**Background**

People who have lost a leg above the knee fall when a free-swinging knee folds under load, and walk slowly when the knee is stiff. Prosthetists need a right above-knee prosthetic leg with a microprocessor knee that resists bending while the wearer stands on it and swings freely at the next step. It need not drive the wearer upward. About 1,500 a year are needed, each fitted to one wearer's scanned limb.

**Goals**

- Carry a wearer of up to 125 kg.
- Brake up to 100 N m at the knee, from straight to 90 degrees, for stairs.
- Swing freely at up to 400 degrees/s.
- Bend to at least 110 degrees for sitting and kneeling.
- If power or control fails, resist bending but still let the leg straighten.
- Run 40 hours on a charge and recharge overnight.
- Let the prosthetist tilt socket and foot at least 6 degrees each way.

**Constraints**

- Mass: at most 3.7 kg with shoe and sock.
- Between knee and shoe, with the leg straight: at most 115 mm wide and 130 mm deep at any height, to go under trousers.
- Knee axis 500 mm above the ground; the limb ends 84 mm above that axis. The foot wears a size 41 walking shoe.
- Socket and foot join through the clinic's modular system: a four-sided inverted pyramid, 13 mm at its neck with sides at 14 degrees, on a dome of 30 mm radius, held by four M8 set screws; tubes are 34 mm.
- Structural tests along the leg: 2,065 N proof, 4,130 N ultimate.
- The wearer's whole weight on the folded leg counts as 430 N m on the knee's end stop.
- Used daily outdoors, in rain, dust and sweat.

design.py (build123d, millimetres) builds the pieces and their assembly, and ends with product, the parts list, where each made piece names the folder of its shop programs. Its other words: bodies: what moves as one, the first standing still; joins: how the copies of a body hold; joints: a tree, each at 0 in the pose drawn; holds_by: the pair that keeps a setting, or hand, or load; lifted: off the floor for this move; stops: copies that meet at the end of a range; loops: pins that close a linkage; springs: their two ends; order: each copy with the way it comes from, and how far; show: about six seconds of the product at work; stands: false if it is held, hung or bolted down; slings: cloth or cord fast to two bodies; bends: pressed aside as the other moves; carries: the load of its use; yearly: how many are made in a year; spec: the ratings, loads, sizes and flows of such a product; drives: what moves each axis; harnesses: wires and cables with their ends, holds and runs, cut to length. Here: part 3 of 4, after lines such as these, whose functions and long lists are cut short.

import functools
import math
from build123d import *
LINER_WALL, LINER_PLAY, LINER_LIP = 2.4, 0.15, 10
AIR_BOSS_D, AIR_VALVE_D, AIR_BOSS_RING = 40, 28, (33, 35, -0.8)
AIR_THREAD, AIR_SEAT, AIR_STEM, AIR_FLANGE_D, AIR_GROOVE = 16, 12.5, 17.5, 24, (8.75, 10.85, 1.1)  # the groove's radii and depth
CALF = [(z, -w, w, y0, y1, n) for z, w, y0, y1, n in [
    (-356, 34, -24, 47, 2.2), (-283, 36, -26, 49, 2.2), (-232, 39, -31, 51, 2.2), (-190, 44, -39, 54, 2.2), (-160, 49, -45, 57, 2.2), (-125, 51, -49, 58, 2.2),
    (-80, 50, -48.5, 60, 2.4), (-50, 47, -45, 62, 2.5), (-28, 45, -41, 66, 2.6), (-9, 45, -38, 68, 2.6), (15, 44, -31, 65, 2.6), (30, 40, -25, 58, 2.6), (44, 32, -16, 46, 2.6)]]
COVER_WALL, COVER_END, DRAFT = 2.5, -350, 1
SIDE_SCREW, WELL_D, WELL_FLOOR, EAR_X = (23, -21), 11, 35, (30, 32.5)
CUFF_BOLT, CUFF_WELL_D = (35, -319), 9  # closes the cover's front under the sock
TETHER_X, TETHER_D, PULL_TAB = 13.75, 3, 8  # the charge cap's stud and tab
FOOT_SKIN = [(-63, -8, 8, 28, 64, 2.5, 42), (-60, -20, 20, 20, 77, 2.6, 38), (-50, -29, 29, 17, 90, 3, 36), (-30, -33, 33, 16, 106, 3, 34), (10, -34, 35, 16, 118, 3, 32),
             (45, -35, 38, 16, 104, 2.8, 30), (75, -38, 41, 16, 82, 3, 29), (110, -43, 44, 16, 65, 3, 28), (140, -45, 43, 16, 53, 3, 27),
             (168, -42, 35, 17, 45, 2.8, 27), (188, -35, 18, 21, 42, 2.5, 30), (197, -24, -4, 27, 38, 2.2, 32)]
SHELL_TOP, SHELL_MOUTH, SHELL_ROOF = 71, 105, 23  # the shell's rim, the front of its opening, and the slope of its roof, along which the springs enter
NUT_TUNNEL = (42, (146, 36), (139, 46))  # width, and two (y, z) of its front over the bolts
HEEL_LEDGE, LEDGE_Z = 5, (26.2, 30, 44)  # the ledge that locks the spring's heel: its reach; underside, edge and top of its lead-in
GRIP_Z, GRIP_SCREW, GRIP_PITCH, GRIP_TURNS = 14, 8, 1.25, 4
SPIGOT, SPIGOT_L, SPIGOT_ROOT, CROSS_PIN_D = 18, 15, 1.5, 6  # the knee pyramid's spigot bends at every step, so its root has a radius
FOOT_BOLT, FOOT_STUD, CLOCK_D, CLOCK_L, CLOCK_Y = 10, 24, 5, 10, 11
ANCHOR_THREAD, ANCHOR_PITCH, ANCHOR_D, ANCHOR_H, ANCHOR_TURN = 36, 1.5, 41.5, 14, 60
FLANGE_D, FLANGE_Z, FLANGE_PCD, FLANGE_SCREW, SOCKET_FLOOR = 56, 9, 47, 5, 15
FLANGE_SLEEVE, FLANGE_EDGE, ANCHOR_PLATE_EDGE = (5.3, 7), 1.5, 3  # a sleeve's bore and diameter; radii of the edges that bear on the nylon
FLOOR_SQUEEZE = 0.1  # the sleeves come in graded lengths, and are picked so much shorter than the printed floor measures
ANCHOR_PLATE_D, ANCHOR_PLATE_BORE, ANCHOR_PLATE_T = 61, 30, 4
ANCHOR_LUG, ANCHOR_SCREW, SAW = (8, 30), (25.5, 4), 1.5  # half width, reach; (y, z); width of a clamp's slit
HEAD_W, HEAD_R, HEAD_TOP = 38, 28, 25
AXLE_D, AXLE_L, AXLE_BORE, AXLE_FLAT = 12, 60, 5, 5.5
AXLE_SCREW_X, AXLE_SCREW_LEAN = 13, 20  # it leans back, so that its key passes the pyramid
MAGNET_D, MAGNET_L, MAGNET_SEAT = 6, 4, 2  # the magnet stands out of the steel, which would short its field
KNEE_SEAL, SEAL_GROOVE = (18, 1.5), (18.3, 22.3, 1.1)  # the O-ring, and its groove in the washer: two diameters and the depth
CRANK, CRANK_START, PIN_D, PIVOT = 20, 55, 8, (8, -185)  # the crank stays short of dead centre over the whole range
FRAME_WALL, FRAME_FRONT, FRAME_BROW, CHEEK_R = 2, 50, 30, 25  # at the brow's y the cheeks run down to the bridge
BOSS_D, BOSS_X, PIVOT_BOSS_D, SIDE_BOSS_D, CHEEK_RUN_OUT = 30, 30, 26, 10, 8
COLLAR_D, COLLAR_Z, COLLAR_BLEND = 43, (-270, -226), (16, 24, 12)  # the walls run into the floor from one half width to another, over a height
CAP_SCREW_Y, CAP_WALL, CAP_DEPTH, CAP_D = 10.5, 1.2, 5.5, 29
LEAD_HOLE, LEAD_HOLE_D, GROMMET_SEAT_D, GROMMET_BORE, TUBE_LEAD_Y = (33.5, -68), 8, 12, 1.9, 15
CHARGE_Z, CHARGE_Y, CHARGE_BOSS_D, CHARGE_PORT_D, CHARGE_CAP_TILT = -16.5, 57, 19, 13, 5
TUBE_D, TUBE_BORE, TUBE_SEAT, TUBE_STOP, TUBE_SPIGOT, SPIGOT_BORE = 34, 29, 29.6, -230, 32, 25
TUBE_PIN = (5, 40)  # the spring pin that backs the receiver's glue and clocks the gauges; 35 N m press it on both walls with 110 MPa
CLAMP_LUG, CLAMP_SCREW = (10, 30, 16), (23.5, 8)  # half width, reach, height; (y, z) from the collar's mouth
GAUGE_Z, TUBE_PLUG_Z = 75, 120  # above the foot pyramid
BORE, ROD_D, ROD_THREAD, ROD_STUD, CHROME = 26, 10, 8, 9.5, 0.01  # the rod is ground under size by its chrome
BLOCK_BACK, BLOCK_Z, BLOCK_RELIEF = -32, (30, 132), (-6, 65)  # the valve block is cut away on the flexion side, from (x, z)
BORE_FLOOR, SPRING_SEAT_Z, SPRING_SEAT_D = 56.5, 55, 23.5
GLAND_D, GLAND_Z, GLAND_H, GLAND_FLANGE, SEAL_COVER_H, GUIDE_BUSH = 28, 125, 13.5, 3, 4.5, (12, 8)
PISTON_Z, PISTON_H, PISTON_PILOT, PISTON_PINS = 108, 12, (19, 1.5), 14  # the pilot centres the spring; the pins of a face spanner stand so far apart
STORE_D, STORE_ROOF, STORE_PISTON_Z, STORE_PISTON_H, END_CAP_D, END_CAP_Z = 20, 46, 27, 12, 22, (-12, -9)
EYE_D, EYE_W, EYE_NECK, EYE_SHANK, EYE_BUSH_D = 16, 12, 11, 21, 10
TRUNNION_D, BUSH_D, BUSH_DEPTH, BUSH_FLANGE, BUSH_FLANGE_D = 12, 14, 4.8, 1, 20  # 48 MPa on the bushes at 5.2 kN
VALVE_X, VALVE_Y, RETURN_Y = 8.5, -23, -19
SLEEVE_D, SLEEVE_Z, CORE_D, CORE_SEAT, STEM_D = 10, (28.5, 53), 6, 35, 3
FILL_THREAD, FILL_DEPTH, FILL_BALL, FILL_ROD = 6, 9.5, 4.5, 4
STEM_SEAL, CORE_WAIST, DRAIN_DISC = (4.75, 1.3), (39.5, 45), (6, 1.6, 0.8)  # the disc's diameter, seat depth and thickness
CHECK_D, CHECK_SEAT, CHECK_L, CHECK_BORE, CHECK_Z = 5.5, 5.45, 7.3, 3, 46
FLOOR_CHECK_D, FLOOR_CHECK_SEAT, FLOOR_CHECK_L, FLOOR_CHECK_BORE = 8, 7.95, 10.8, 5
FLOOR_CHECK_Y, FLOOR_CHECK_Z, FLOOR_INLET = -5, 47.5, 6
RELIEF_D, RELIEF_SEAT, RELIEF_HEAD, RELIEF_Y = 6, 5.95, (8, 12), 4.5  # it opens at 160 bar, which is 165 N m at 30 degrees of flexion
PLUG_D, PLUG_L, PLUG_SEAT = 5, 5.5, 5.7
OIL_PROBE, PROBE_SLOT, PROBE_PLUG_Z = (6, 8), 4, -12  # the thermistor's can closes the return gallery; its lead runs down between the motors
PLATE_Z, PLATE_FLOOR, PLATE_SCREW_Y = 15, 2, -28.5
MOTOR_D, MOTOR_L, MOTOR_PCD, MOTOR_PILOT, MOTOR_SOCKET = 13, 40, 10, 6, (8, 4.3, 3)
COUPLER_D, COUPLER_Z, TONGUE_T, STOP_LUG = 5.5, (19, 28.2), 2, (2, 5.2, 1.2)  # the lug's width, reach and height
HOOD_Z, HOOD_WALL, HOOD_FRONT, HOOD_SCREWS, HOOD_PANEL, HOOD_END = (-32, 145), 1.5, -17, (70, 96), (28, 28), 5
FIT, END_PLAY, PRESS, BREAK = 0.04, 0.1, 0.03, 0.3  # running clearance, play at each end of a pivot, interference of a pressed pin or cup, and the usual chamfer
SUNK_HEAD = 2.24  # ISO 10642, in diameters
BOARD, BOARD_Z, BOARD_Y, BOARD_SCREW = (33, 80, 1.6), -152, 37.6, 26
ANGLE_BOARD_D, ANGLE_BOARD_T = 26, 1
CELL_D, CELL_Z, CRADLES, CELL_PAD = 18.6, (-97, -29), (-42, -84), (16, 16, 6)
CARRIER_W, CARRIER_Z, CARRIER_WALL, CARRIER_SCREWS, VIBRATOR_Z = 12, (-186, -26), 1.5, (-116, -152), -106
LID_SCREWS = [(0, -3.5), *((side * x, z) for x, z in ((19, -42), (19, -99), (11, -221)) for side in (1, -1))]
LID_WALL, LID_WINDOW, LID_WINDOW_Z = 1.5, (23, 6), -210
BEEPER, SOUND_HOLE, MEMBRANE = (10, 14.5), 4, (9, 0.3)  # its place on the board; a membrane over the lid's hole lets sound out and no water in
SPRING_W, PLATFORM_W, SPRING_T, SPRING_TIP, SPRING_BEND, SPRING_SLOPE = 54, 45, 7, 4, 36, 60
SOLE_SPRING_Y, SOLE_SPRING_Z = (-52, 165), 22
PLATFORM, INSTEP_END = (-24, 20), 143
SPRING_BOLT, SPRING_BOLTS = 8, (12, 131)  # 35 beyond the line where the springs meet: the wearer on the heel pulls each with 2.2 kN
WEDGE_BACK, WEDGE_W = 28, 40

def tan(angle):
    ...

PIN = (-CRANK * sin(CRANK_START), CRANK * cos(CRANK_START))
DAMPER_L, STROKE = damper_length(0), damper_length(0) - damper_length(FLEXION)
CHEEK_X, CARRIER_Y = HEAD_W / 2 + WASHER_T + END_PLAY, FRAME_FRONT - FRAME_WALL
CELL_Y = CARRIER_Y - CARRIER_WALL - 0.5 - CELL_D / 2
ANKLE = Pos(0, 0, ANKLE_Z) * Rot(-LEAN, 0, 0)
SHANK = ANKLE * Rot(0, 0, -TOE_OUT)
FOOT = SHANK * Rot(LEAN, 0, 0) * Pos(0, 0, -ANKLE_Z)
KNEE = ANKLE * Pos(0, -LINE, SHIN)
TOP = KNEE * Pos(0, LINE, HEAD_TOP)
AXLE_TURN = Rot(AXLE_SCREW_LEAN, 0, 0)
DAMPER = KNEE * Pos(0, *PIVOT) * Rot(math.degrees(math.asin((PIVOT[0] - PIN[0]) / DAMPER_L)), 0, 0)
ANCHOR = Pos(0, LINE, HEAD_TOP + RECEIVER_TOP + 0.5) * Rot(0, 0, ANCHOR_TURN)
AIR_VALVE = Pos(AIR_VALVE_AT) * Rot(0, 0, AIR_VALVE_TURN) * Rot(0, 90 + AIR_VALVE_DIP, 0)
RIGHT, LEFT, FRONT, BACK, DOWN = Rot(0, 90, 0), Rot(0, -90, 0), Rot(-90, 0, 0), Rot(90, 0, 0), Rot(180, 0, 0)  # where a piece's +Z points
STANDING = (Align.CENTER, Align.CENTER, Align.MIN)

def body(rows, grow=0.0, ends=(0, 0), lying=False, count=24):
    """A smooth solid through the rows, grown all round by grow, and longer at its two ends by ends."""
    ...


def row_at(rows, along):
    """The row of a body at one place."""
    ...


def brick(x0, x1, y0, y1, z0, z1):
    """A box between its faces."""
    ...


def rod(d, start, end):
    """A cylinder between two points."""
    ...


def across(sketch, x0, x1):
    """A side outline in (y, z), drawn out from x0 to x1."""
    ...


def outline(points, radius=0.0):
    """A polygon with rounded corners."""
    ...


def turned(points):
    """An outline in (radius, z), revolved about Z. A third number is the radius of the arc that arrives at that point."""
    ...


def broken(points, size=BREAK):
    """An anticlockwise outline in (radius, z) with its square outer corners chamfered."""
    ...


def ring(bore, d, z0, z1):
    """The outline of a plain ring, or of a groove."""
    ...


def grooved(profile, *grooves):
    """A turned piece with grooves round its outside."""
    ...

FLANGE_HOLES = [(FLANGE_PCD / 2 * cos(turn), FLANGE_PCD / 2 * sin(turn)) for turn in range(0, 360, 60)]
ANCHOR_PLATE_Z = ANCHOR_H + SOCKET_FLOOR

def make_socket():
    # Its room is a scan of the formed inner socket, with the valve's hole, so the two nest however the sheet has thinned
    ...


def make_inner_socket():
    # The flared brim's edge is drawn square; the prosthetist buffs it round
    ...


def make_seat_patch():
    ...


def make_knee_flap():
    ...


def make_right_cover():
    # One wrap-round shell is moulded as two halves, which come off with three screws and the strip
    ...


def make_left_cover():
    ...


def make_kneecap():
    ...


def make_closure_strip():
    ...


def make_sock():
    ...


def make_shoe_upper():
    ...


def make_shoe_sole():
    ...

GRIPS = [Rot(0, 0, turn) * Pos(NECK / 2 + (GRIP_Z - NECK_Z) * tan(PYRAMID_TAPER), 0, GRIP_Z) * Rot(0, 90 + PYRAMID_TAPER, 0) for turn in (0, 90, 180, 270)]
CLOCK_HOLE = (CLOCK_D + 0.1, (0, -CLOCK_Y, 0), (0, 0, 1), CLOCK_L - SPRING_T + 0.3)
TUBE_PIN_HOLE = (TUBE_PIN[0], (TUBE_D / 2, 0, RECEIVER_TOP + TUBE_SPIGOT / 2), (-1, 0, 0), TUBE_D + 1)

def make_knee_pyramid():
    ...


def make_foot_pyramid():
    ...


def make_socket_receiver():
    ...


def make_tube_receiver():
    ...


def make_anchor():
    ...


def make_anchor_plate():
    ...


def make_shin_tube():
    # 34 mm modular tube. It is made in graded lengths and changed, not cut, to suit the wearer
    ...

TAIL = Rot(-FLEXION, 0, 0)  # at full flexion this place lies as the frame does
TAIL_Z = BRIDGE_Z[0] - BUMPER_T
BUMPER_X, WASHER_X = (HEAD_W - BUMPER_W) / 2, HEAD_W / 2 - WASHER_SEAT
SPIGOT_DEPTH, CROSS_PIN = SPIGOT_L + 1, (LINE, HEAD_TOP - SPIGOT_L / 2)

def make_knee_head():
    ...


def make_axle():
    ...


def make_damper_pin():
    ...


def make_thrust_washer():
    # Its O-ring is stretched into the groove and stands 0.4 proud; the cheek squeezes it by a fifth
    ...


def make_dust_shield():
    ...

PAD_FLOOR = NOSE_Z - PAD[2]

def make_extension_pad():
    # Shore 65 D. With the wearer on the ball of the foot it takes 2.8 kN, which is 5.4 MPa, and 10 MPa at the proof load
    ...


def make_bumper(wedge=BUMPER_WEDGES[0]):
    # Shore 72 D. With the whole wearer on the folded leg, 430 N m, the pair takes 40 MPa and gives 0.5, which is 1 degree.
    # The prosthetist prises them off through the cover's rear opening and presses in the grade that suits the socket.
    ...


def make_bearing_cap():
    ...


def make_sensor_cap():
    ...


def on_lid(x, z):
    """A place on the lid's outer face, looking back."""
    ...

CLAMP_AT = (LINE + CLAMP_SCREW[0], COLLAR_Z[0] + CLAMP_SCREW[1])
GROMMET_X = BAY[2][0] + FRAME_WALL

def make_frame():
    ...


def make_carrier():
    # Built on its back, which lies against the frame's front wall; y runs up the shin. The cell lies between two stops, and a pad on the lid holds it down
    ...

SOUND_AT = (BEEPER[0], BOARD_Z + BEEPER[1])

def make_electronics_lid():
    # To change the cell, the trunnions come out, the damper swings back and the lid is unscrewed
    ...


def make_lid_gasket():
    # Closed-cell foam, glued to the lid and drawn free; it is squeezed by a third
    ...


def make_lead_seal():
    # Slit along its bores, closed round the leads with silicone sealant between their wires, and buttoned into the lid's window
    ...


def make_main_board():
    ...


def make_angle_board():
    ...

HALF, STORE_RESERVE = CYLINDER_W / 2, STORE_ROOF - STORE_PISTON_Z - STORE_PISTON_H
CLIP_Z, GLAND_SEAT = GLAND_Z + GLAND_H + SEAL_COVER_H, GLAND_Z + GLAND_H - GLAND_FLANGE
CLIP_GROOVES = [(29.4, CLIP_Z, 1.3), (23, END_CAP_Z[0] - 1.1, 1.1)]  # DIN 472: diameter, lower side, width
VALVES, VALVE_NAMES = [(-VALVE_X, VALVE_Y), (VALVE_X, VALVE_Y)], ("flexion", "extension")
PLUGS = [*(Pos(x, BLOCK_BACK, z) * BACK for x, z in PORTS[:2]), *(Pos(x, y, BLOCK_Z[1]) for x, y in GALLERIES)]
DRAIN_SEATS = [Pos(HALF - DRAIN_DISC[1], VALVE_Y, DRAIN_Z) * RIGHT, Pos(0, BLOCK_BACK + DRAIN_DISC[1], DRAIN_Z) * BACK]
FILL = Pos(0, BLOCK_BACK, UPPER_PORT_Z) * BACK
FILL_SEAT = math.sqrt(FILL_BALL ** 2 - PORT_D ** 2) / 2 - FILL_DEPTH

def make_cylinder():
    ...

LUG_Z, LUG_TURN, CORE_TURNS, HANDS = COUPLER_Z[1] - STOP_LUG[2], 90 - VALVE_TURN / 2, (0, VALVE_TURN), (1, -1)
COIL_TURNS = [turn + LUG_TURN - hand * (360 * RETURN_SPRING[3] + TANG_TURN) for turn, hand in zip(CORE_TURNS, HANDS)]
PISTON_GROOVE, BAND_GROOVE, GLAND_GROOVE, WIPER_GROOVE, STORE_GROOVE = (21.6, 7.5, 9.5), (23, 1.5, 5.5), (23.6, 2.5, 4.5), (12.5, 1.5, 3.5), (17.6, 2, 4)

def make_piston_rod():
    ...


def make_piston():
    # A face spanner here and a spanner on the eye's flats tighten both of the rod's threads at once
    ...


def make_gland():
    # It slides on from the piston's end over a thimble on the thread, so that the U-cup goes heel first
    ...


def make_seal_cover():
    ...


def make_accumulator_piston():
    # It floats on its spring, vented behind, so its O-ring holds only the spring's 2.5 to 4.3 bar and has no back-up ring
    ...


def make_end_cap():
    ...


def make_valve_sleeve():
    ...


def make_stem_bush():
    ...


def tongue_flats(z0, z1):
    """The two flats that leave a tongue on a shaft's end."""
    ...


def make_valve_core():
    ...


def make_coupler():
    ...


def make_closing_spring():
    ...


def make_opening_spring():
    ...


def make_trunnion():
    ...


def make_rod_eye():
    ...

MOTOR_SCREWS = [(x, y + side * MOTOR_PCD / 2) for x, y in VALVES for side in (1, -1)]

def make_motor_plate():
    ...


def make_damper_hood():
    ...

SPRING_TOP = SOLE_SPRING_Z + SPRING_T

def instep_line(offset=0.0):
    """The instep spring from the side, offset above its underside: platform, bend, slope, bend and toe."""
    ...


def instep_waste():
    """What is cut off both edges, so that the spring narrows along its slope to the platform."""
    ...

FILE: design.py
def make_instep_spring():
    # Carbon and epoxy, good for 1400 MPa: the wearer on the ball of the foot bends the platform with 320
    under, over = instep_line(), instep_line(SPRING_T)
    with BuildPart() as spring:
        with BuildSketch(Plane.YZ):
            with BuildLine():
                add(under + over)
                Line(under[0] @ 0, over[0] @ 0)
                Line(under[-1] @ 1, over[-1] @ 1)
            make_face()
        extrude(amount=SPRING_W / 2, both=True)
        add(instep_waste(), mode=Mode.SUBTRACT)
        with Locations(ANKLE):
            Hole(FOOT_BOLT / 2 + 0.25, SPRING_T)
        with Locations(ANKLE * Pos(0, -CLOCK_Y)):
            Hole(CLOCK_HOLE[0] / 2, SPRING_T)
        with Locations([(side * SPRING_BOLTS[0], SPRING_BOLTS[1], SPRING_TOP) for side in (1, -1)]):
            Hole(SPRING_BOLT / 2 + 0.2, SPRING_T)
    return spring.part

def sole_plan(play=0.0):
    """The sole spring as seen from above."""
    with BuildSketch() as plan:
        with Locations((0, sum(SOLE_SPRING_Y) / 2)):
            SlotOverall(SOLE_SPRING_Y[1] - SOLE_SPRING_Y[0] + 2 * play, SPRING_W + 2 * play, rotation=90)
    return plan.sketch


def make_sole_spring():
    # Carbon and epoxy, tapered to both ends: the wearer on the heel bends it with 350 MPa, the proof load with 590
    (heel, toe), tip = SOLE_SPRING_Y, SOLE_SPRING_Z + SPRING_TIP
    side = [(heel - 1, 0), (toe + 1, 0), (toe + 1, tip), (INSTEP_END, SPRING_TOP), (WEDGE_BACK, SPRING_TOP), (heel + SPRING_W / 2, tip), (heel - 1, tip)]
    with BuildPart() as spring:
        extrude(Pos(0, 0, SOLE_SPRING_Z) * sole_plan(), SPRING_T)
        add(across(outline(side), -SPRING_W, SPRING_W), mode=Mode.INTERSECT)
        with Locations([Pos(x * SPRING_BOLTS[0], SPRING_BOLTS[1], SOLE_SPRING_Z) * DOWN for x in (1, -1)]):
            CounterSinkHole(SPRING_BOLT / 2 + 0.2, SUNK_HEAD * SPRING_BOLT / 2, counter_sink_angle=90)
    return spring.part


def wedge_profile():
    """The heel wedge fills the fork between the two springs; (y, z)."""
    slope = instep_line()[2]
    upper, lower = tuple(slope @ 0)[:2], tuple(slope @ 1)[:2]
    return [(WEDGE_BACK, SPRING_TOP), (lower[0], SPRING_TOP), lower, upper]


def make_heel_wedge():
    return across(outline(wedge_profile()), -WEDGE_W / 2, WEDGE_W / 2)


def shell_room():
    """The room in the foot shell: open at the ankle, with a slot for the sole spring's toe and a ledge over its heel."""
    (heel, toe), (under, edge, ramp), (wide, low, high) = SOLE_SPRING_Y, LEDGE_Z, NUT_TUNNEL
    step, centre, r = (INSTEP_END + 1, SPRING_TOP + SPRING_T + 0.3), heel + SPRING_W / 2 + HEEL_LEDGE, SPRING_W / 2
    over_springs, over_nuts = ([(y, z), (SHELL_MOUTH, z + (y - SHELL_MOUTH) * tan(SHELL_ROOF))] for y, z in (step, high))
    roof = [(toe + 1, 0), (toe + 1, under), (INSTEP_END + 2, SPRING_TOP), *over_springs, (SHELL_MOUTH + 20, 100), (-70, 100), (-70, 0)]
    with BuildPart() as ledge:
        add(Pos(0, centre + 1) * turned([(r + 1, under), (r + 12, under), (r + 12, ramp), (r + HEEL_LEDGE + 2, ramp), (r + 1, edge)]))
        split(bisect_by=Plane.XZ.offset(-centre))
    with BuildPart() as room:
        extrude(Pos(0, 0, SOLE_SPRING_Z) * sole_plan(), SHELL_TOP - SOLE_SPRING_Z + 1, taper=-DRAFT)
        add(across(outline(roof), -40, 40), mode=Mode.INTERSECT)
        add(across(outline([(low[0], under), low, *over_nuts, (SHELL_MOUTH, under)]), -wide / 2, wide / 2))
        add(ledge.part, mode=Mode.SUBTRACT)
    return room.part


def shell_outside():
    """The foot up to the shell's rim."""
    with BuildPart() as foot:
        add(body(FOOT_SKIN, lying=True))
        split(bisect_by=Plane.XY.offset(SHELL_TOP), keep=Keep.BOTTOM)
    return foot.part


def make_foot_shell():
    with BuildPart() as shell:
        add(shell_outside())
        add(shell_room(), mode=Mode.SUBTRACT)
    return shell.part


# Bought parts

def screw(d, length, head, key):
    """A screw with a hexagon socket; head is its outline in (radius, z), from the shank upward."""
    top = head[-1][1]
    with BuildPart() as fastener:
        add(turned([(0, -length), (0.4 * d, -length), (d / 2, 0.1 * d - length), *head, (0, top)]))
        with BuildSketch(Plane.XY.offset(top)):
            RegularPolygon(key / 2, 6, major_radius=False)
        extrude(amount=-0.45 * d, mode=Mode.SUBTRACT)
    return fastener.part


def cap_screw(d, length):
    head, key = {1.6: (3, 1.5), 3: (5.5, 2.5), 4: (7, 3), 5: (8.5, 4)}[d]
    return screw(d, length, [(d / 2, 0), (head / 2, 0), (head / 2, 0.9 * d), (head / 2 - 0.1 * d, d)], key)


def button_screw(d, length):
    return screw(d, length, [(d / 2, 0), (0.95 * d, 0), (0.95 * d, 0.08 * d), (0.4 * d, 0.55 * d, -d)], {3: 2, 4: 2.5}[d])


def sunk_screw(d, length):
    return screw(d, length, [(d / 2, (1 - SUNK_HEAD) * d / 2), (SUNK_HEAD * d / 2, 0)], {5: 3, 8: 5}[d])


def set_screw(d, length):
    return screw(d, length, [(d / 2, 0)], d / 2)


def pan_screw(profile):
    """A screw with a cross recess, from its outline in (radius, z)."""
    with BuildPart() as fastener:
        add(turned(profile))
        with Locations((0, 0, profile[-1][1])):
            Box(2.2, 0.5, 2, mode=Mode.SUBTRACT)
            Box(0.5, 2.2, 2, mode=Mode.SUBTRACT)
    return fastener.part


def make_tapping_screw():
    return pan_screw([(0, -6.5), (0.2, -6.5), (1.1, -4.7), (1.1, 0), (2.1, 0), (2.1, 1), (1.4, 1.8), (0, 1.8)])


def small_screw(length):
    """ISO 7045 M2."""
    return pan_screw([(0, -length), (0.8, -length), (1, 0.2 - length), (1, 0), (2, 0), (2, 0.7), (1.2, 1.6), (0, 1.6)])


def make_cell_pad():
    with BuildPart() as pad:
        Box(*CELL_PAD, align=STANDING)
    return pad.part


def nut(d, insert=0.0):
    """A hexagon nut; insert is the height of a collar with a nylon ring."""
    flats, high = {3: (5.5, 2.4), 8: (13, 6.8), 10: (16, 8.4)}[d]
    with BuildPart() as hexagon:
        with BuildSketch():
            RegularPolygon(flats / 2, 6, major_radius=False)
        extrude(amount=high)
        if insert:
            with Locations((0, 0, high)):
                Cone(0.47 * flats, 0.4 * flats, insert, align=STANDING)
        Hole(d / 2)
    return hexagon.part


def spring_pin(d, length):
    """ISO 8752, as fitted, about its middle."""
    wall = d / 5
    with BuildPart() as pin:
        Cylinder(d / 2, length)
        chamfer(pin.edges().filter_by(GeomType.CIRCLE), wall, wall / 2, reference=pin.faces().filter_by(GeomType.CYLINDER)[0])
        Hole(d / 2 - wall)
        with Locations((0, -d / 2)):
            Box(0.6 * wall, d, length, mode=Mode.SUBTRACT)
    return pin.part


def make_grommet():
    # It closes on its bundle, and silicone sealant fills the gaps between the wires
    return grooved(broken(ring(GROMMET_BORE, 11, -FRAME_WALL - 1.5, 1.5), 0.5), (LEAD_HOLE_D, -FRAME_WALL, 0))


def dowel(d, length):
    return turned(broken(ring(0, d, 0, length), d / 16))


def o_ring(bore, cord):
    with BuildPart() as seal:
        Torus((bore + cord) / 2, cord / 2)
    return seal.part


def circlip(groove, thick, wide, lug):
    """DIN 472, sprung into its groove."""
    with BuildPart() as clip:
        with BuildSketch():
            Circle(groove / 2)
            with Locations((0, -0.2 * wide)):
                Circle(groove / 2 - 0.8 * wide, mode=Mode.SUBTRACT)
            with PolarLocations(groove / 2 - lug / 2 - 0.4, 2, 243, 108):
                Circle(lug / 2 - 0.2)
                Circle(1, mode=Mode.SUBTRACT)
            Rectangle(5.2, groove, align=(Align.CENTER, Align.MAX), mode=Mode.SUBTRACT)
        extrude(amount=thick)
    return clip.part


def make_trunnion_bush():
    return turned([(TRUNNION_D / 2, -4.5), (BUSH_D / 2 - 0.2, -4.5), (BUSH_D / 2, -3.9), (BUSH_D / 2, 0), (BUSH_FLANGE_D / 2, 0), (BUSH_FLANGE_D / 2, BUSH_FLANGE),
                   (TRUNNION_D / 2 + 0.5, BUSH_FLANGE), (TRUNNION_D / 2, 0.5)])


def make_rod_seal():
    return turned([(5.3, 0), (8.7, 0), (8.8, 2), (9, 4.1), (8.5, 5), (7.8, 5), (7, 2.75), (6.2, 5), (5.5, 5), (5, 4.1), (5.2, 2)])


def scarfed_ring(bore, z0, z1):
    """A cut PTFE band on the piston."""
    with BuildPart() as seal:
        add(turned(ring(bore, BORE, z0, z1)))
        with Locations(Pos(BORE / 2, 0, (z0 + z1) / 2) * Rot(60, 0, 0)):
            Box(8, 0.2, 12, mode=Mode.SUBTRACT)
    return seal.part


def make_relief_valve():
    # Its head stands in the pressure and bears on the cylinder's floor; poppet and spring are inside
    (d, high), shank = RELIEF_HEAD, STORE_ROOF + 1 - SPRING_SEAT_Z
    return turned(broken([(0, shank + 3), (1.5, shank + 3), (1.5, shank), (RELIEF_D / 2, shank), (RELIEF_D / 2, 0), (d / 2, 0), (d / 2, high), (1.5, high),
                          (1.5, high - 3), (0, high - 3)]))


def check_valve(d, length, bore):
    # Free flow toward +z; ball and spring are inside
    with BuildPart() as valve:
        add(dowel(d, length))
        Hole(bore / 2)
    return valve.part


def make_check_valve():
    return check_valve(CHECK_D, CHECK_L, CHECK_BORE)


def make_floor_check_valve():
    return check_valve(FLOOR_CHECK_D, FLOOR_CHECK_L, FLOOR_CHECK_BORE)


def make_gallery_plug():
    with BuildPart() as plug:
        add(turned(broken([(0, -PLUG_L), (PLUG_D / 2, -PLUG_L), (PLUG_D / 2, 0), (1.7, 0), (1.7, -2.4), (0, -2.4)])))
        with Locations((0, 0, -2.4)):
            Sphere(1.9)
    return plug.part


def make_valve_motor():
    # Gearhead, motor and encoder, hanging from the mounting face; the encoder's JST SH socket faces the rear
    wide, deep, high = MOTOR_SOCKET
    with BuildPart() as motor:
        add(grooved([(0, -MOTOR_L), (MOTOR_D / 2, -MOTOR_L), (MOTOR_D / 2, 0), (MOTOR_PILOT / 2 - 0.02, 0), (MOTOR_PILOT / 2 - 0.02, 1.5), (0, 1.5)], (12.4, -16.5, -16), (12.4, -34.5, -34)))
        Hole(STEM_D / 2 + 0.02, 4)
        with Locations((0, MOTOR_PCD / 2), (0, -MOTOR_PCD / 2)):
            Hole(0.8, 4)
        add(brick(-wide / 2, wide / 2, 0, deep, -MOTOR_L - high, -MOTOR_L))
    return motor.part


def make_motor_shaft():
    with BuildPart() as shaft:
        add(rod(STEM_D, (0, 0, -3.9), (0, 0, sum(COUPLER_Z) / 2 - 0.2 - PLATE_Z)))
        add(tongue_flats(COUPLER_Z[0] - PLATE_Z, 10), mode=Mode.SUBTRACT)
    return shaft.part


def make_charge_cap():
    r, stud = CHARGE_PORT_D / 2, TETHER_D / 2
    with BuildPart() as cap:
        with BuildSketch():
            Circle(r + 1.5)
            RectangleRounded(9, r + 1.5 + PULL_TAB, 3, align=(Align.CENTER, Align.MAX))
            SlotCenterPoint((TETHER_X / 2, 0), (TETHER_X, 0), TETHER_D + 1)
        extrude(amount=1)
        add(turned([(r - 1.2, 0), (r - 1.2, -5), (r - 0.3, -5), (r + 0.4, -3.4), (r, -3), (r, 0)]))
        add(Pos(TETHER_X, 0) * turned([(0, 0), (0, -6), (stud - 0.5, -6), (stud + 0.5, -4), (stud, -4), (stud, 0)]))
    return cap.part


def make_strain_gauge():
    with BuildPart() as gauge:
        add(turned(ring(TUBE_BORE - 0.6, TUBE_BORE, -8, 8)))
        add(brick(-4, 4, 0, TUBE_D, -8, 8), mode=Mode.INTERSECT)
    return gauge.part


def make_air_valve():
    # Its smooth flange lies toward the limb and seals on the inner socket
    face, (inner, outer, deep) = -AIR_SEAT - LINER_WALL, AIR_GROOVE
    return turned([(5, -AIR_STEM), (AIR_FLANGE_D / 2 - 2, -AIR_STEM), (AIR_FLANGE_D / 2, face, -3), (outer, face), (outer, face - deep), (inner, face - deep), (inner, face),
                   (AIR_THREAD / 2, face), (AIR_THREAD / 2, 5.4), (5, 6, -20), (5, 0), (3, 0), (3, -6), (5, -6)])


def make_air_valve_nut():
    return turned([(AIR_THREAD / 2, 0), (AIR_VALVE_D / 2, 0), (AIR_VALVE_D / 2, 1.5), (AIR_THREAD / 2, 5.4, -9)])


def make_air_button():
    # Its sprung skirt holds a poppet on the seat; pressed, it lets air into the socket
    return turned([(0, -7.5), (4.5, -7.5), (4.5, -6), (2, -6), (2, 1.5), (4.4, 0), (4.95, 0), (2.5, 2), (4.95, 2), (4.95, 6), (4, 6.8), (0, 6.8)])


# Drawn cup needle bearing with a full complement of needles
NEEDLE_BEARING_BORE = 12  # shaft diameter, inside the needles
NEEDLE_BEARING_OD = 16  # outside diameter, once pressed in
NEEDLE_BEARING_L = 10  # width
NEEDLE_BEARING_NEEDLE = 1.5  # needle diameter
NEEDLE_BEARING_N = 28  # needles
NEEDLE_BEARING_WALL = 0.5  # cup wall


def make_needle_bearing_cup():
    with BuildPart() as cup:
        Cylinder(NEEDLE_BEARING_OD / 2, NEEDLE_BEARING_L)
        fillet(cup.edges().filter_by(GeomType.CIRCLE), 0.8 * NEEDLE_BEARING_WALL)  # drawn and rolled over
        Cylinder(NEEDLE_BEARING_OD / 2 - NEEDLE_BEARING_WALL, NEEDLE_BEARING_L - 2 * NEEDLE_BEARING_WALL, mode=Mode.SUBTRACT)
        Cylinder(NEEDLE_BEARING_BORE / 2 + 0.2 * NEEDLE_BEARING_NEEDLE, NEEDLE_BEARING_L, mode=Mode.SUBTRACT)  # the lips keep the needles in
    return Pos(0, 0, NEEDLE_BEARING_L / 2) * cup.part


def make_needle_bearing_needles():
    middle, room = (NEEDLE_BEARING_BORE + NEEDLE_BEARING_NEEDLE) / 2, NEEDLE_BEARING_L - 2 * NEEDLE_BEARING_WALL
    with BuildPart() as needles:
        Cylinder(middle + 0.2 * NEEDLE_BEARING_NEEDLE, room - 1)  # the grease between the needles, drawn so that they are one solid
        Cylinder(middle - 0.2 * NEEDLE_BEARING_NEEDLE, room, mode=Mode.SUBTRACT)
        with PolarLocations(middle, NEEDLE_BEARING_N):
            Cylinder(NEEDLE_BEARING_NEEDLE / 2 - 0.01, room - 0.2)
    return Pos(0, 0, NEEDLE_BEARING_L / 2) * needles.part


# Charge socket
DC_PANEL_SOCKET_PIN = 1.3  # centre pin
DC_PANEL_SOCKET_MOUTH = 3.9  # opening for the plug
DC_PANEL_SOCKET_FLANGE = 10.2  # flange diameter
DC_PANEL_SOCKET_FLANGE_H = 1.5  # flange height
DC_PANEL_SOCKET_NECK = 8  # major diameter of the neck's thread
DC_PANEL_SOCKET_FLATS = 7.3  # across the neck's two flats
DC_PANEL_SOCKET_LEN = 12  # neck length behind the panel's front
DC_PANEL_SOCKET_DEEP = 9  # depth that the plug enters
DC_PANEL_SOCKET_PANEL = 2  # panel thickness as drawn
DC_PANEL_SOCKET_NUT = 10  # nut, across flats
DC_PANEL_SOCKET_NUT_H = 2  # nut height
DC_PANEL_SOCKET_TAGS = [[0, 0], [0, -2.6], [0, 2.6]]  # solder tags, as [x, y]: centre pin, sleeve, switch
DC_PANEL_SOCKET_TAG = [1.6, 0.3, 5]  # tag: width, thickness, length


def make_dc_panel_socket_body():
    with BuildPart() as body:
        Cylinder(DC_PANEL_SOCKET_NECK / 2, DC_PANEL_SOCKET_LEN, align=(Align.CENTER, Align.CENTER, Align.MAX))
        Box(DC_PANEL_SOCKET_NECK, DC_PANEL_SOCKET_FLATS, 2 * DC_PANEL_SOCKET_LEN, mode=Mode.INTERSECT)  # two flats keep it from turning
        Cylinder(DC_PANEL_SOCKET_FLANGE / 2, DC_PANEL_SOCKET_FLANGE_H, align=(Align.CENTER, Align.CENTER, Align.MIN))
        chamfer(body.edges().group_by(Axis.Z)[-1], 0.5)
        with Locations((0, 0, DC_PANEL_SOCKET_FLANGE_H)):
            Cylinder(DC_PANEL_SOCKET_MOUTH / 2, DC_PANEL_SOCKET_DEEP, align=(Align.CENTER, Align.CENTER, Align.MAX), mode=Mode.SUBTRACT)
    return body.part


def make_dc_panel_socket_metal():
    wide, thick, long = DC_PANEL_SOCKET_TAG
    with BuildPart() as metal:
        with Locations((0, 0, DC_PANEL_SOCKET_FLANGE_H - DC_PANEL_SOCKET_DEEP)):
            Cylinder(DC_PANEL_SOCKET_PIN / 2, DC_PANEL_SOCKET_DEEP - 1, align=(Align.CENTER, Align.CENTER, Align.MIN))
        fillet(metal.edges().group_by(Axis.Z)[-1], 0.3 * DC_PANEL_SOCKET_PIN)
        for x, y in DC_PANEL_SOCKET_TAGS:
            with Locations((x, y, -DC_PANEL_SOCKET_LEN - long / 2)):
                Box(wide, thick, long)
            with Locations(Location((x, y, -DC_PANEL_SOCKET_LEN - 0.65 * long), (90, 0, 0))):
                Cylinder(0.28 * wide, 2, mode=Mode.SUBTRACT)  # wire eye
    return metal.part


def make_dc_panel_socket_nut():
    with BuildPart() as nut:
        with BuildSketch(Plane.XY.offset(-DC_PANEL_SOCKET_PANEL)):
            RegularPolygon(DC_PANEL_SOCKET_NUT / 2, 6, major_radius=False, rotation=30)
            Circle(DC_PANEL_SOCKET_NECK / 2 + 0.02, mode=Mode.SUBTRACT)
        extrude(amount=-DC_PANEL_SOCKET_NUT_H)
    return nut.part


def wrapped_bush(bore, d, length):
    """A lined bush to ISO 3547, with its lead-ins and joint."""
    with BuildPart() as bush:
        Cylinder(d / 2, length, align=STANDING)
        chamfer(bush.edges().filter_by(GeomType.CIRCLE), 0.6, 0.6 * tan(20), reference=bush.faces().filter_by(GeomType.CYLINDER)[0])
        Hole(bore / 2)
        chamfer(bush.edges().filter_by(GeomType.CIRCLE).filter_by(lambda e: abs(e.radius - bore / 2) < 0.01), 0.2)
        with Locations((0, -d / 2, 0)):
            Box(0.2, d, 3 * length, mode=Mode.SUBTRACT)
    return bush.part


# Coil springs: wire, outside diameter, active coils, free and fitted length
EXTENSION_SPRING = (1.5, 23, 7, 80, PISTON_Z - SPRING_SEAT_Z)  # 20 N with the knee straight, 44 N at full flexion
STORE_SPRING = (2, 18, 6, 48, STORE_PISTON_Z - END_CAP_Z[1])


def coil(wire, outer, coils, free, fitted):
    return turned(ring(outer - 2 * wire, outer, 0, fitted))


def make_extension_spring():
    return coil(*EXTENSION_SPRING)


def make_accumulator_spring():
    return coil(*STORE_SPRING)


def both_sides(x, y=0, z=0):
    """Right and left of the knee, facing outward."""
    return [KNEE * Pos(x, y, z) * RIGHT, KNEE * Pos(-x, y, z) * Rot(0, 0, 180) * RIGHT]


def copies(piece, places):
    return [place * piece for place in places]


def at_valves(z, turns=(0, 0)):
    return [DAMPER * Pos(x, y, z) * Rot(0, 0, turn) for (x, y), turn in zip(VALVES, turns)]


def on_rod(z):
    return DAMPER * Pos(0, 0, z)


CHARGE = KNEE * Pos(0, CHARGE_Y, CHARGE_Z) * FRONT * Rot(0, 0, 90)
GROMMETS = [KNEE * Pos(GROMMET_X, *LEAD_HOLE) * RIGHT, KNEE * Pos(0, TUBE_LEAD_Y, COLLAR_Z[1])]
SPRING_BOLT_PLACES = [FOOT * Pos(side * SPRING_BOLTS[0], SPRING_BOLTS[1], SOLE_SPRING_Z) for side in (1, -1)]

if __name__ == "__main__":
    assembly = Compound(children=[
        KNEE * make_socket(),  # Socket-1
        KNEE * make_inner_socket(),  # Inner socket-1
        KNEE * make_seat_patch(),  # Seat patch-1
        KNEE * make_knee_flap(),  # Knee flap-1
        KNEE * AIR_VALVE * make_air_valve(),  # Air valve-1
        KNEE * AIR_VALVE * make_air_button(),  # Air button-1
        KNEE * AIR_VALVE * make_air_valve_nut(),  # Air valve nut-1
        KNEE * AIR_VALVE * Pos(0, 0, -AIR_SEAT - LINER_WALL - AIR_GROOVE[2] / 2) * o_ring(18, 1.5),  # Air O-ring-1
        KNEE * ANCHOR * make_anchor(),  # Anchor-1
        KNEE * ANCHOR * Pos(ANCHOR_LUG[0], *ANCHOR_SCREW) * RIGHT * cap_screw(4, 16),  # Anchor screw-1
        KNEE * ANCHOR * Pos(0, 0, ANCHOR_PLATE_Z) * make_anchor_plate(),  # Anchor plate-1
        *copies(turned(ring(*FLANGE_SLEEVE, 0, SOCKET_FLOOR - FLOOR_SQUEEZE)), [KNEE * ANCHOR * Pos(*at, ANCHOR_H) for at in FLANGE_HOLES]),  # Flange sleeve
        *copies(sunk_screw(FLANGE_SCREW, 25), [KNEE * ANCHOR * Pos(*at, ANCHOR_PLATE_Z + ANCHOR_PLATE_T) for at in FLANGE_HOLES]),  # Flange screw
        TOP * make_socket_receiver(),  # Socket receiver-1
        *copies(set_screw(GRIP_SCREW, 16), [TOP * grip * Pos(0, 0, 16) for grip in GRIPS]),  # Socket alignment screw
        TOP * make_knee_pyramid(),  # Knee pyramid-1
        KNEE * Pos(0, *CROSS_PIN) * RIGHT * Rot(0, 0, 90) * spring_pin(CROSS_PIN_D, 30),  # Pyramid pin-1
        KNEE * make_knee_head(),  # Knee head-1
        KNEE * make_dust_shield(),  # Dust shield-1
        KNEE * AXLE_TURN * RIGHT * make_axle(),  # Axle-1
        KNEE * AXLE_TURN * Pos(AXLE_SCREW_X, 0, AXLE_FLAT + 12) * set_screw(5, 12),  # Axle screw-1
        KNEE * Pos(AXLE_L / 2 - MAGNET_SEAT, 0, 0) * RIGHT * dowel(MAGNET_D, MAGNET_L),  # Angle magnet-1
        KNEE * Pos(0, *PIN) * RIGHT * make_damper_pin(),  # Damper pin-1
        KNEE * make_frame(),  # Frame-1
        *copies(make_grommet(), GROMMETS),  # Grommet
        *copies(make_needle_bearing_cup(), both_sides(CHEEK_X)),  # Bearing cup
        *copies(make_needle_bearing_needles(), both_sides(CHEEK_X)),  # Bearing needles
        *copies(make_thrust_washer(), both_sides(HEAD_W / 2)),  # Thrust washer
        *copies(o_ring(*KNEE_SEAL), both_sides(CHEEK_X - (SEAL_GROOVE[2] + END_PLAY) / 2)),  # Knee seal
        KNEE * Pos(0, 0, PAD_FLOOR) * make_extension_pad(),  # Extension pad-1
        *copies(make_bumper(), [KNEE * TAIL * Pos(side * BUMPER_X, 0, TAIL_Z) for side in (1, -1)]),  # Bumper
        both_sides(BOSS_X)[0] * make_sensor_cap(),  # Sensor cap-1
        both_sides(BOSS_X)[1] * make_bearing_cap(),  # Bearing cap-1
        KNEE * Pos(BOSS_X + CAP_DEPTH, 0, 0) * LEFT * make_angle_board(),  # Angle board-1
        *copies(turned(ring(2.2, 4, 0, CAP_DEPTH - ANGLE_BOARD_T)), [both_sides(BOSS_X, y)[0] for y in (CAP_SCREW_Y, -CAP_SCREW_Y)]),  # Board spacer
        *copies(turned(ring(2.2, 4, 0, CAP_DEPTH)), [both_sides(BOSS_X, y)[1] for y in (CAP_SCREW_Y, -CAP_SCREW_Y)]),  # Cap spacer
        *copies(small_screw(10), [place for y in (CAP_SCREW_Y, -CAP_SCREW_Y) for place in both_sides(BOSS_X + CAP_DEPTH + CAP_WALL, y)]),  # Cap screw
        KNEE * Pos(0, CARRIER_Y, 0) * BACK * make_carrier(),  # Carrier-1
        KNEE * Pos(0, BOARD_Y, BOARD_Z) * BACK * make_main_board(),  # Main board-1
        *copies(make_tapping_screw(), [KNEE * Pos(0, BOARD_Y - BOARD[2], BOARD_Z + z) * BACK for z in (BOARD_SCREW, -BOARD_SCREW)]),  # Board screw
        *copies(make_tapping_screw(), [KNEE * Pos(0, FRAME_FRONT, z) * FRONT for z in CARRIER_SCREWS]),  # Carrier screw
        KNEE * Pos(0, CELL_Y, CELL_Z[0]) * dowel(CELL_D, CELL_Z[1] - CELL_Z[0]),  # Battery-1
        KNEE * Pos(0, CARRIER_Y - CARRIER_WALL, VIBRATOR_Z) * BACK * dowel(10, 3),  # Vibrator-1
        CHARGE * make_dc_panel_socket_body(),  # Charge socket-1
        CHARGE * make_dc_panel_socket_metal(),  # Charge contacts-1
        CHARGE * make_dc_panel_socket_nut(),  # Charge socket nut-1
        KNEE * make_electronics_lid(),  # Electronics lid-1
        KNEE * make_lid_gasket(),  # Lid gasket-1
        KNEE * on_lid(0, LID_WINDOW_Z) * make_lead_seal(),  # Lead seal-1
        KNEE * on_lid(0, sum(CELL_Z) / 2) * Pos(0, 0, -LID_WALL) * DOWN * make_cell_pad(),  # Cell pad-1
        *copies(small_screw(8), [KNEE * on_lid(*at) for at in LID_SCREWS]),  # Lid screw
        KNEE * on_lid(*SOUND_AT) * turned(ring(0, MEMBRANE[0], 0, MEMBRANE[1])),  # Sound vent-1
        DAMPER * make_cylinder(),  # Cylinder-1
        *copies(make_trunnion_bush(), both_sides(HALF, *PIVOT)),  # Trunnion bush
        *copies(make_trunnion(), both_sides(BOSS_X, *PIVOT)),  # Trunnion
        *copies(make_gallery_plug(), [DAMPER * place * Pos(0, 0, PLUG_L - PLUG_SEAT) for place in PLUGS]),  # Gallery plug
        *copies(turned(ring(0, DRAIN_DISC[0] + 0.1, 0, DRAIN_DISC[2])), [DAMPER * place for place in DRAIN_SEATS]),  # Drain disc
        DAMPER * Pos(0, RETURN_Y, BLOCK_Z[0]) * dowel(*OIL_PROBE),  # Oil probe-1
        DAMPER * FILL * Pos(0, 0, FILL_SEAT) * Sphere(FILL_BALL / 2),  # Fill ball-1
        DAMPER * FILL * Pos(0, 0, FILL_SEAT + FILL_BALL / 2 + 6) * set_screw(FILL_THREAD, 6),  # Fill screw-1
        DAMPER * Pos(0, RETURN_Y, CHECK_Z) * make_check_valve(),  # Check valve-1
        DAMPER * Pos(0, FLOOR_CHECK_Y, FLOOR_CHECK_Z) * make_floor_check_valve(),  # Floor check valve-1
        DAMPER * Pos(0, RELIEF_Y, SPRING_SEAT_Z) * make_relief_valve(),  # Relief valve-1
        on_rod(SPRING_SEAT_Z) * make_extension_spring(),  # Extension spring-1
        on_rod(PISTON_Z) * make_piston(),  # Piston-1
        on_rod(PISTON_Z + sum(PISTON_GROOVE[1:]) / 2) * o_ring(21, 1.5),  # Piston O-ring-1
        on_rod(PISTON_Z) * turned(ring(BORE - 2, BORE, *PISTON_GROOVE[1:])),  # Piston ring-1
        on_rod(PISTON_Z) * scarfed_ring(*BAND_GROOVE),  # Guide band-1
        DAMPER * make_piston_rod(),  # Piston rod-1
        on_rod(DAMPER_L) * make_rod_eye(),  # Rod eye-1
        on_rod(DAMPER_L) * Pos(-EYE_W / 2, 0, 0) * RIGHT * Rot(0, 0, 180) * wrapped_bush(PIN_D, EYE_BUSH_D, EYE_W),  # Eye bush-1
        on_rod(GLAND_Z) * make_gland(),  # Gland-1
        on_rod(GLAND_Z) * wrapped_bush(ROD_D, *GUIDE_BUSH),  # Guide bush-1
        on_rod(GLAND_Z + sum(GLAND_GROOVE[1:]) / 2) * o_ring(23, 1.5),  # Gland O-ring-1
        on_rod(GLAND_Z + GLAND_H) * DOWN * make_rod_seal(),  # Rod seal-1
        on_rod(GLAND_Z + GLAND_H) * make_seal_cover(),  # Seal cover-1
        on_rod(GLAND_Z + GLAND_H + sum(WIPER_GROOVE[1:]) / 2) * o_ring(10, 1.5),  # Wiper ring-1
        on_rod(CLIP_Z) * circlip(CLIP_GROOVES[0][0], 1.2, 2.9, 4.8),  # Gland circlip-1
        on_rod(STORE_PISTON_Z) * make_accumulator_piston(),  # Accumulator piston-1
        on_rod(STORE_PISTON_Z + sum(STORE_GROOVE[1:]) / 2) * o_ring(17, 1.5),  # Accumulator O-ring-1
        on_rod(END_CAP_Z[1]) * make_accumulator_spring(),  # Accumulator spring-1
        DAMPER * make_end_cap(),  # End cap-1
        on_rod(END_CAP_Z[0] - 1) * circlip(CLIP_GROOVES[1][0], 1, 2.5, 4.2),  # End circlip-1
        *copies(make_valve_sleeve(), at_valves(0)),  # Valve sleeve
        *copies(make_stem_bush(), at_valves(0)),  # Stem bush

        *copies(make_valve_core(), at_valves(0, CORE_TURNS)),  # Valve core
        *copies(turned(ring(3.2, 5.8, 0, 0.5)), at_valves(CORE_SEAT)),  # Core washer
        *copies(o_ring(3, 1), at_valves(CORE_SEAT - STEM_SEAL[1] / 2)),  # Stem O-ring
        *copies(make_coupler(), at_valves(0, CORE_TURNS)),  # Coupler
        at_valves(0, COIL_TURNS)[0] * make_closing_spring(),  # Closing spring-1
        at_valves(0, COIL_TURNS)[1] * make_opening_spring(),  # Opening spring-1
        DAMPER * make_motor_plate(),  # Motor plate-1
        DAMPER * Pos(0, PLATE_SCREW_Y, PLATE_Z) * DOWN * cap_screw(3, 20),  # Plate screw-1
        *copies(make_valve_motor(), at_valves(PLATE_Z)),  # Valve motor
        *copies(make_motor_shaft(), at_valves(PLATE_Z, CORE_TURNS)),  # Motor shaft
        *copies(cap_screw(1.6, 5), [DAMPER * Pos(x, y, PLATE_Z + PLATE_FLOOR) for x, y in MOTOR_SCREWS]),  # Motor screw
        DAMPER * make_damper_hood(),  # Damper hood-1
        *copies(button_screw(3, 6), [DAMPER * Pos(0, BLOCK_BACK - HOOD_WALL, z) * BACK for z in HOOD_SCREWS]),  # Hood screw
        KNEE * Pos(CLAMP_LUG[0], *CLAMP_AT) * RIGHT * cap_screw(5, 20),  # Clamp screw-1
        SHANK * make_shin_tube(),  # Shin tube-1
        SHANK * Pos(0, 0, TUBE_PIN_HOLE[1][2]) * RIGHT * spring_pin(*TUBE_PIN),  # Tube pin-1
        *copies(make_strain_gauge(), [SHANK * Pos(0, 0, GAUGE_Z) * Rot(0, 0, turn) for turn in (0, 180)]),  # Strain gauge
        SHANK * make_tube_receiver(),  # Tube receiver-1
        *copies(set_screw(GRIP_SCREW, 16), [SHANK * grip * Pos(0, 0, 16) for grip in GRIPS]),  # Foot alignment screw
        SHANK * make_foot_pyramid(),  # Foot pyramid-1
        SHANK * Pos(0, -CLOCK_Y, -SPRING_T) * dowel(CLOCK_D, CLOCK_L),  # Foot dowel-1
        SHANK * Pos(0, 0, -SPRING_T - 2.5) * turned(ring(10.5, 30, 0, 2.5)),  # Foot washer-1
        SHANK * Pos(0, 0, -SPRING_T - 2.5) * DOWN * nut(FOOT_BOLT, 3),  # Foot nut-1
        FOOT * make_instep_spring(),  # Instep spring-1
        FOOT * make_sole_spring(),  # Sole spring-1
        *copies(sunk_screw(SPRING_BOLT, 25), [place * DOWN for place in SPRING_BOLT_PLACES]),  # Spring bolt
        *copies(turned(ring(8.4, 16, 0, 1.6)), [place * Pos(0, 0, 2 * SPRING_T) for place in SPRING_BOLT_PLACES]),  # Bolt washer
        *copies(nut(SPRING_BOLT), [place * Pos(0, 0, 2 * SPRING_T + 1.6) for place in SPRING_BOLT_PLACES]),  # Spring nut
        FOOT * make_heel_wedge(),  # Heel wedge-1
        FOOT * make_foot_shell(),  # Foot shell-1
        KNEE * make_kneecap(),  # Kneecap-1
        KNEE * Pos(0, row_at(CALF, CHARGE_Z)[4], CHARGE_Z) * Rot(-CHARGE_CAP_TILT, 0, 0) * FRONT * make_charge_cap(),  # Charge cap-1
        KNEE * make_right_cover(),  # Right cover-1
        KNEE * make_left_cover(),  # Left cover-1
        *copies(button_screw(4, 12), both_sides(WELL_FLOOR, *SIDE_SCREW)),  # Side screw
        both_sides(COVER_WALL, *CUFF_BOLT)[0] * button_screw(3, 10),  # Cuff bolt-1
        both_sides(COVER_WALL, *CUFF_BOLT)[1] * nut(3, 1.6),  # Cuff nut-1
        KNEE * make_closure_strip(),  # Closure strip-1
        FOOT * make_sock(),  # Sock-1
        FOOT * make_shoe_upper(),  # Shoe upper-1
        FOOT * make_shoe_sole(),  # Shoe sole-1
    ])


def point(place, x=0, y=0, z=0):
    """A point of a place, in the product's frame."""
    return [round(v, 3) for v in (place * Pos(x, y, z)).position]


def way(place, x=0, y=0, z=0):
    """A direction of a place, in the product's frame."""
    return [round(v, 6) for v in (place * Pos(x, y, z)).position - place.position]


def named(*pieces):
    """Copy names: "Pin" is Pin-1, and ("Pin", 2) is Pin-1 and Pin-2."""
    return [f"{name}-{k + 1}" for name, count in (p if isinstance(p, tuple) else (p, 1) for p in pieces) for k in range(count)]


def made(material, finish, *names, **more):
    return {name: {"folder": name.lower().replace(" ", "_"), "material": material, "finish": finish, **more} for name in names}


def unit(name, material, finish, grams, **more):
    return {"bought": name, "material": material, "finish": finish, "grams": grams, **more}


def thread(male, d, pitch, start, end):
    """A thread between two points, or between two heights on the Z axis."""
    start, end = (list(p) if isinstance(p, tuple) else [0, 0, p] for p in (start, end))
    return {"male": male, "d": d, "pitch": pitch, "from": start, "to": end}


def put(names, place, x=0, y=0, z=0):
    """A step of the order: the copies come in from (x, y, z) of the place."""
    travel = math.hypot(x, y, z)
    return {"put": [names] if isinstance(names, str) else names, "from": way(place, x / travel, y / travel, z / travel), "travel": travel}


def put_pair(name, travel):
    """The right copy comes in from the right, and the left one from the left."""
    return [put(f"{name}-1", KNEE, x=travel), put(f"{name}-2", KNEE, x=-travel)]


AIR_UNIT = "threaded suction socket valve M16 with push button and nut"
NEEDLE_UNIT = "drawn cup full-complement needle bearing 12 x 16 x 10, static rating at least 10 kN"
MOTOR_UNIT = "planetary gear motor 13 mm, 3.7 V, 0.45 A, 64:1, 100 rpm, 0.06 N m, encoder, stall 1 A"  # coreless, 3.7 ohm, 180 rpm unloaded, gears 72%
KEEL_UNIT = "carbon-fibre prosthetic foot keel, size 26, for a 125 kg wearer"
CHARGE_UNIT = "DC barrel socket, panel 3.5 x 1.35, M8, 12 V 1 A"
SHOE_UNIT = "walking shoe, right, size 41"
LINED_STEEL = "mild steel strip with sintered bronze and PTFE lining"
PIECES = {
    **made("PA12", "#85878a paint", "Socket"),
    **made("LDPE", "#d8d8d4 plastic", "Inner socket"),
    **made("PVC", "#34323a fabric", "Seat patch", "Knee flap", flexible=True),
    **made("rubber CR", "black rubber", "Dust shield"),
    **made("stainless steel 316", "stainless steel", "Anchor"),
    **made("stainless steel 420", "stainless steel", "Tube receiver", "Knee pyramid", "Foot pyramid"),
    **made("aluminium 7075-T6", "#7f8ca6 anodised aluminium", "Socket receiver"),
    **made("aluminium 7075-T6", "black anodised aluminium", "Knee head"),
    **made("aluminium 7075-T6", "#6f7276 anodised aluminium", "Cylinder"),  # hard anodised, then honed to size; seats and threads are masked
    **made("aluminium 7075-T6", "aluminium", "Piston", "Gland", "Seal cover", "Accumulator piston", "End cap", "Motor plate", "Shin tube", "Anchor plate"),
    **made("aluminium A356", "#c4c7cc paint", "Frame"),
    **made("bearing steel 100Cr6", "bright steel", "Axle", "Damper pin"),
    **made("alloy steel 42CrMo4", "chrome", "Piston rod"),
    **made("alloy steel 42CrMo4", "blackened steel", "Rod eye", "Trunnion"),
    **made("alloy steel 42CrMo4", "bright steel", "Valve core"),
    **made("phosphor bronze", "bronze", "Valve sleeve", "Stem bush"),
    **made("brass C360", "brass", "Coupler"),
    **made("spring steel", "spring steel", "Extension spring", "Accumulator spring", "Closing spring", "Opening spring"),
    **made("acetal (POM)", "white plastic", "Thrust washer"),
    **made("TPU", "black plastic", "Bumper", "Extension pad"),
    **made("PC-ABS", "#8d95a3 plastic", "Damper hood", "Bearing cap", "Sensor cap"),
    **made("PC-ABS", "black plastic", "Carrier"),
    **made("PBT-GF30", "black plastic", "Electronics lid"),
    **made("foam", "black rubber", "Lid gasket"),
    **made("silicone", "black rubber", "Lead seal"),
    **made("ASA", "#9d9db6 plastic", "Right cover", "Left cover", "Kneecap"),
    **made("TPU", "#7d8cad plastic", "Closure strip"),
    **made("foam", "#d9ab88 plastic", "Foot shell"),
    **made("foam", "#b0342a plastic", "Heel wedge"),
    **made("FR4", "green plastic", "Main board", "Angle board"),
    "Air valve": unit(AIR_UNIT, "acetal", "white plastic", 5, threads=[thread(True, AIR_THREAD, 1.5, 5.4, -6)]),
    "Air button": unit(AIR_UNIT, "acetal", "#55595c plastic", 1),
    "Air valve nut": unit(AIR_UNIT, "acetal", "white plastic", 3, threads=[thread(False, AIR_THREAD, 1.5, 0, 5.4)]),
    "Air O-ring": {"bought": "ORING 18x1.5", "material": "silicone"},
    "Instep spring": unit(KEEL_UNIT, "carbon fibre epoxy laminate", "black plastic", 102),
    "Sole spring": unit(KEEL_UNIT, "carbon fibre epoxy laminate", "black plastic", 103),
    "Flange screw": {"bought": "ISO10642 M5x25"},
    "Flange sleeve": unit("compression limiter, spacer sleeve 5.3 x 7 x 14.9, lengths graded by 0.1", "stainless steel", "stainless steel", 1.9),
    "Anchor screw": {"bought": "ISO4762 M4x16"},
    "Socket alignment screw": {"bought": "ISO4026 M8x16", "finish": "stainless steel"},
    "Foot alignment screw": {"bought": "ISO4026 M8x16", "finish": "stainless steel"},
    "Pyramid pin": unit("spring pin ISO 8752 6 x 30", "spring steel", "blackened spring steel", 4),
    "Tube pin": unit("spring pin ISO 8752 5 x 40", "spring steel", "blackened spring steel", 3.7),
    "Oil probe": unit("NTC thermistor probe 10 kilohm, stainless can 6 x 8, 125 C, with leads", "stainless steel", "stainless steel", 1),
    "Fill screw": {"bought": "ISO4026 M6x6"},
    "Fill ball": {"bought": "BALL 4.5"},
    "Axle screw": {"bought": "ISO4026 M5x12"},
    "Cap screw": {"bought": "ISO7045 M2x10"},
    "Lid screw": {"bought": "ISO7045 M2x8", "finish": "stainless steel"},
    "Board screw": {"bought": "TAPPING 2.2x6.5"},
    "Carrier screw": {"bought": "TAPPING 2.2x6.5"},
    "Plate screw": {"bought": "ISO4762 M3x20"},
    "Motor screw": {"bought": "ISO4762 M1.6x5"},
    "Hood screw": {"bought": "ISO7380 M3x6"},
    "Clamp screw": {"bought": "ISO4762 M5x20"},
    "Side screw": {"bought": "ISO7380 M4x12", "finish": "blackened steel"},
    "Cuff bolt": {"bought": "ISO7380 M3x10"},
    "Cuff nut": {"bought": "ISO10511 M3"},
    "Spring bolt": {"bought": "ISO10642 M8x25"},
    "Spring nut": {"bought": "ISO4032 M8"},
    "Bolt washer": {"bought": "ISO7089 M8"},
    "Foot nut": {"bought": "ISO7040 M10"},
    "Foot washer": unit("large washer ISO 7093 M10, 30 x 2.5", "steel", "zinc steel", 12.2),
    "Foot dowel": {"bought": "ISO2338 5x10"},
    "Board spacer": unit("spacer sleeve 2.2 x 4 x 4.5", "PA6", "white plastic", 0.1),
    "Cap spacer": unit("spacer sleeve 2.2 x 4 x 5.5", "PA6", "white plastic", 0.1),
    "Core washer": unit("bearing-grade PEEK thrust washer 3.2 x 5.8 x 0.5", "PEEK", "black plastic", 0.01),
    "Angle magnet": unit("diametrically magnetised disc magnet 6 x 4", "NdFeB", "nickel", 0.85),
    "Bearing cup": unit(NEEDLE_UNIT, "case-hardened sheet steel", "bright steel", 2.5),
    "Bearing needles": unit(NEEDLE_UNIT, "bearing steel 100Cr6", "bright steel", 3.3),
    "Trunnion bush": unit("flanged composite bush 12 x 14 x 5.5, flange 20", LINED_STEEL, "tin-plated steel", 2.9),
    "Eye bush": unit("wrapped composite bush 8 x 10 x 12", LINED_STEEL, "tin-plated steel", 2.5),
    "Guide bush": unit("wrapped composite bush 10 x 12 x 8", LINED_STEEL, "tin-plated steel", 2),
    "Gallery plug": unit("ball expander sealing plug 5 x 5.5, 350 bar", "steel", "bright steel", 0.7),
    "Drain disc": unit("domed closing disc DIN 470 6 x 0.8", "steel", "bright steel", 0.2),
    "Grommet": unit("sealing grommet for an 8 mm hole, 8 x 1.9, 2 mm panel", "silicone", "black rubber", 0.4),
    "Cell pad": unit("self-adhesive foam pad 16 x 16 x 6", "foam", "black rubber", 0.2),
    "Check valve": unit("insert check valve 5.5 x 7.3, 280 bar", "stainless steel", "stainless steel", 0.9),
    "Floor check valve": unit("insert check valve 8 x 10.8, 280 bar", "stainless steel", "stainless steel", 2.6),
    "Relief valve": unit("insert relief valve 6 x 20, 280 bar, set to open at 160", "stainless steel", "stainless steel", 5),
    "Rod seal": unit("hydraulic rod seal 10 x 18 x 5, polyurethane u-cup, 400 bar", "polyurethane 93 shore a", "blue", 0.8),
    "Piston ring": unit("endless PTFE glide ring 26 x 24 x 2", "PTFE", "#6b5a3c plastic", 0.4, flexible=True),  # stretched on over a cone, then sized in a sleeve
    "Guide band": unit("PTFE guide band 26 x 23 x 4, scarf cut", "PTFE", "#6b5a3c plastic", 1, flexible=True),
    "Knee seal": {"bought": "ORING 18x1.5", "material": "rubber NBR"},
    "Piston O-ring": {"bought": "ORING 21x1.5", "material": "rubber NBR"},
    "Gland O-ring": {"bought": "ORING 23x1.5", "material": "rubber NBR"},
    "Wiper ring": {"bought": "ORING 10x1.5", "material": "rubber NBR"},
    "Accumulator O-ring": {"bought": "ORING 17x1.5", "material": "rubber NBR"},
    "Stem O-ring": {"bought": "ORING 3x1", "material": "rubber NBR"},
    "Gland circlip": unit("bore circlip DIN 472 28 x 1.2, groove 29.4 x 1.3", "spring steel", "blackened spring steel", 1.8, flexible=True),
    "End circlip": unit("bore circlip DIN 472 22 x 1, groove 23 x 1.1", "spring steel", "blackened spring steel", 1, flexible=True),
    "Valve motor": unit(MOTOR_UNIT, "steel", "bright steel", 21, threads=[thread(False, 1.6, 0.35, (0, y, 0), (0, y, -4)) for y in (MOTOR_PCD / 2, -MOTOR_PCD / 2)]),
    "Motor shaft": unit(MOTOR_UNIT, "steel", "bright steel", 0.45),
    "Battery": unit("lithium-ion cell 18650, 3.7 V, 1.8 Ah, with protection board, thermistor and lead", "steel", "#1f2a44 plastic", 44),
    "Vibrator": unit("coin vibration motor 10 x 3, 3 V, 70 mA, with leads", "steel", "bright steel", 1),
    "Charge socket": unit(CHARGE_UNIT, "pa6, glass-filled", "black plastic", 0.8, threads=[thread(True, 8, 0.75, -12, 0)]),
    "Charge contacts": unit(CHARGE_UNIT, "brass, nickel-plated", "nickel", 0.18),
    "Charge socket nut": unit(CHARGE_UNIT, "brass, nickel-plated", "nickel", 0.6, threads=[thread(False, 8, 0.75, -3.9, -2.1)]),
    "Sound vent": unit("self-adhesive acoustic vent, water-repellent mesh 9 x 0.3", "fabric", "black fabric", 0.02),
    "Charge cap": unit("tethered dust cap with pull tab for a 13 mm hole", "rubber EPDM", "#9d9db6 rubber", 0.7),
    "Strain gauge": unit("encapsulated foil strain gauge half bridge, 1 kilohm, with leads", "polyimide", "#c07a1e plastic", 0.1),
    "Sock": unit("ankle sock", "fabric", "#1d1d24 fabric", 25),
    "Shoe upper": unit(SHOE_UNIT, "fabric", "#30333c fabric", 150),
    "Shoe sole": unit(SHOE_UNIT, "foam", "#202227 rubber", 220),
}
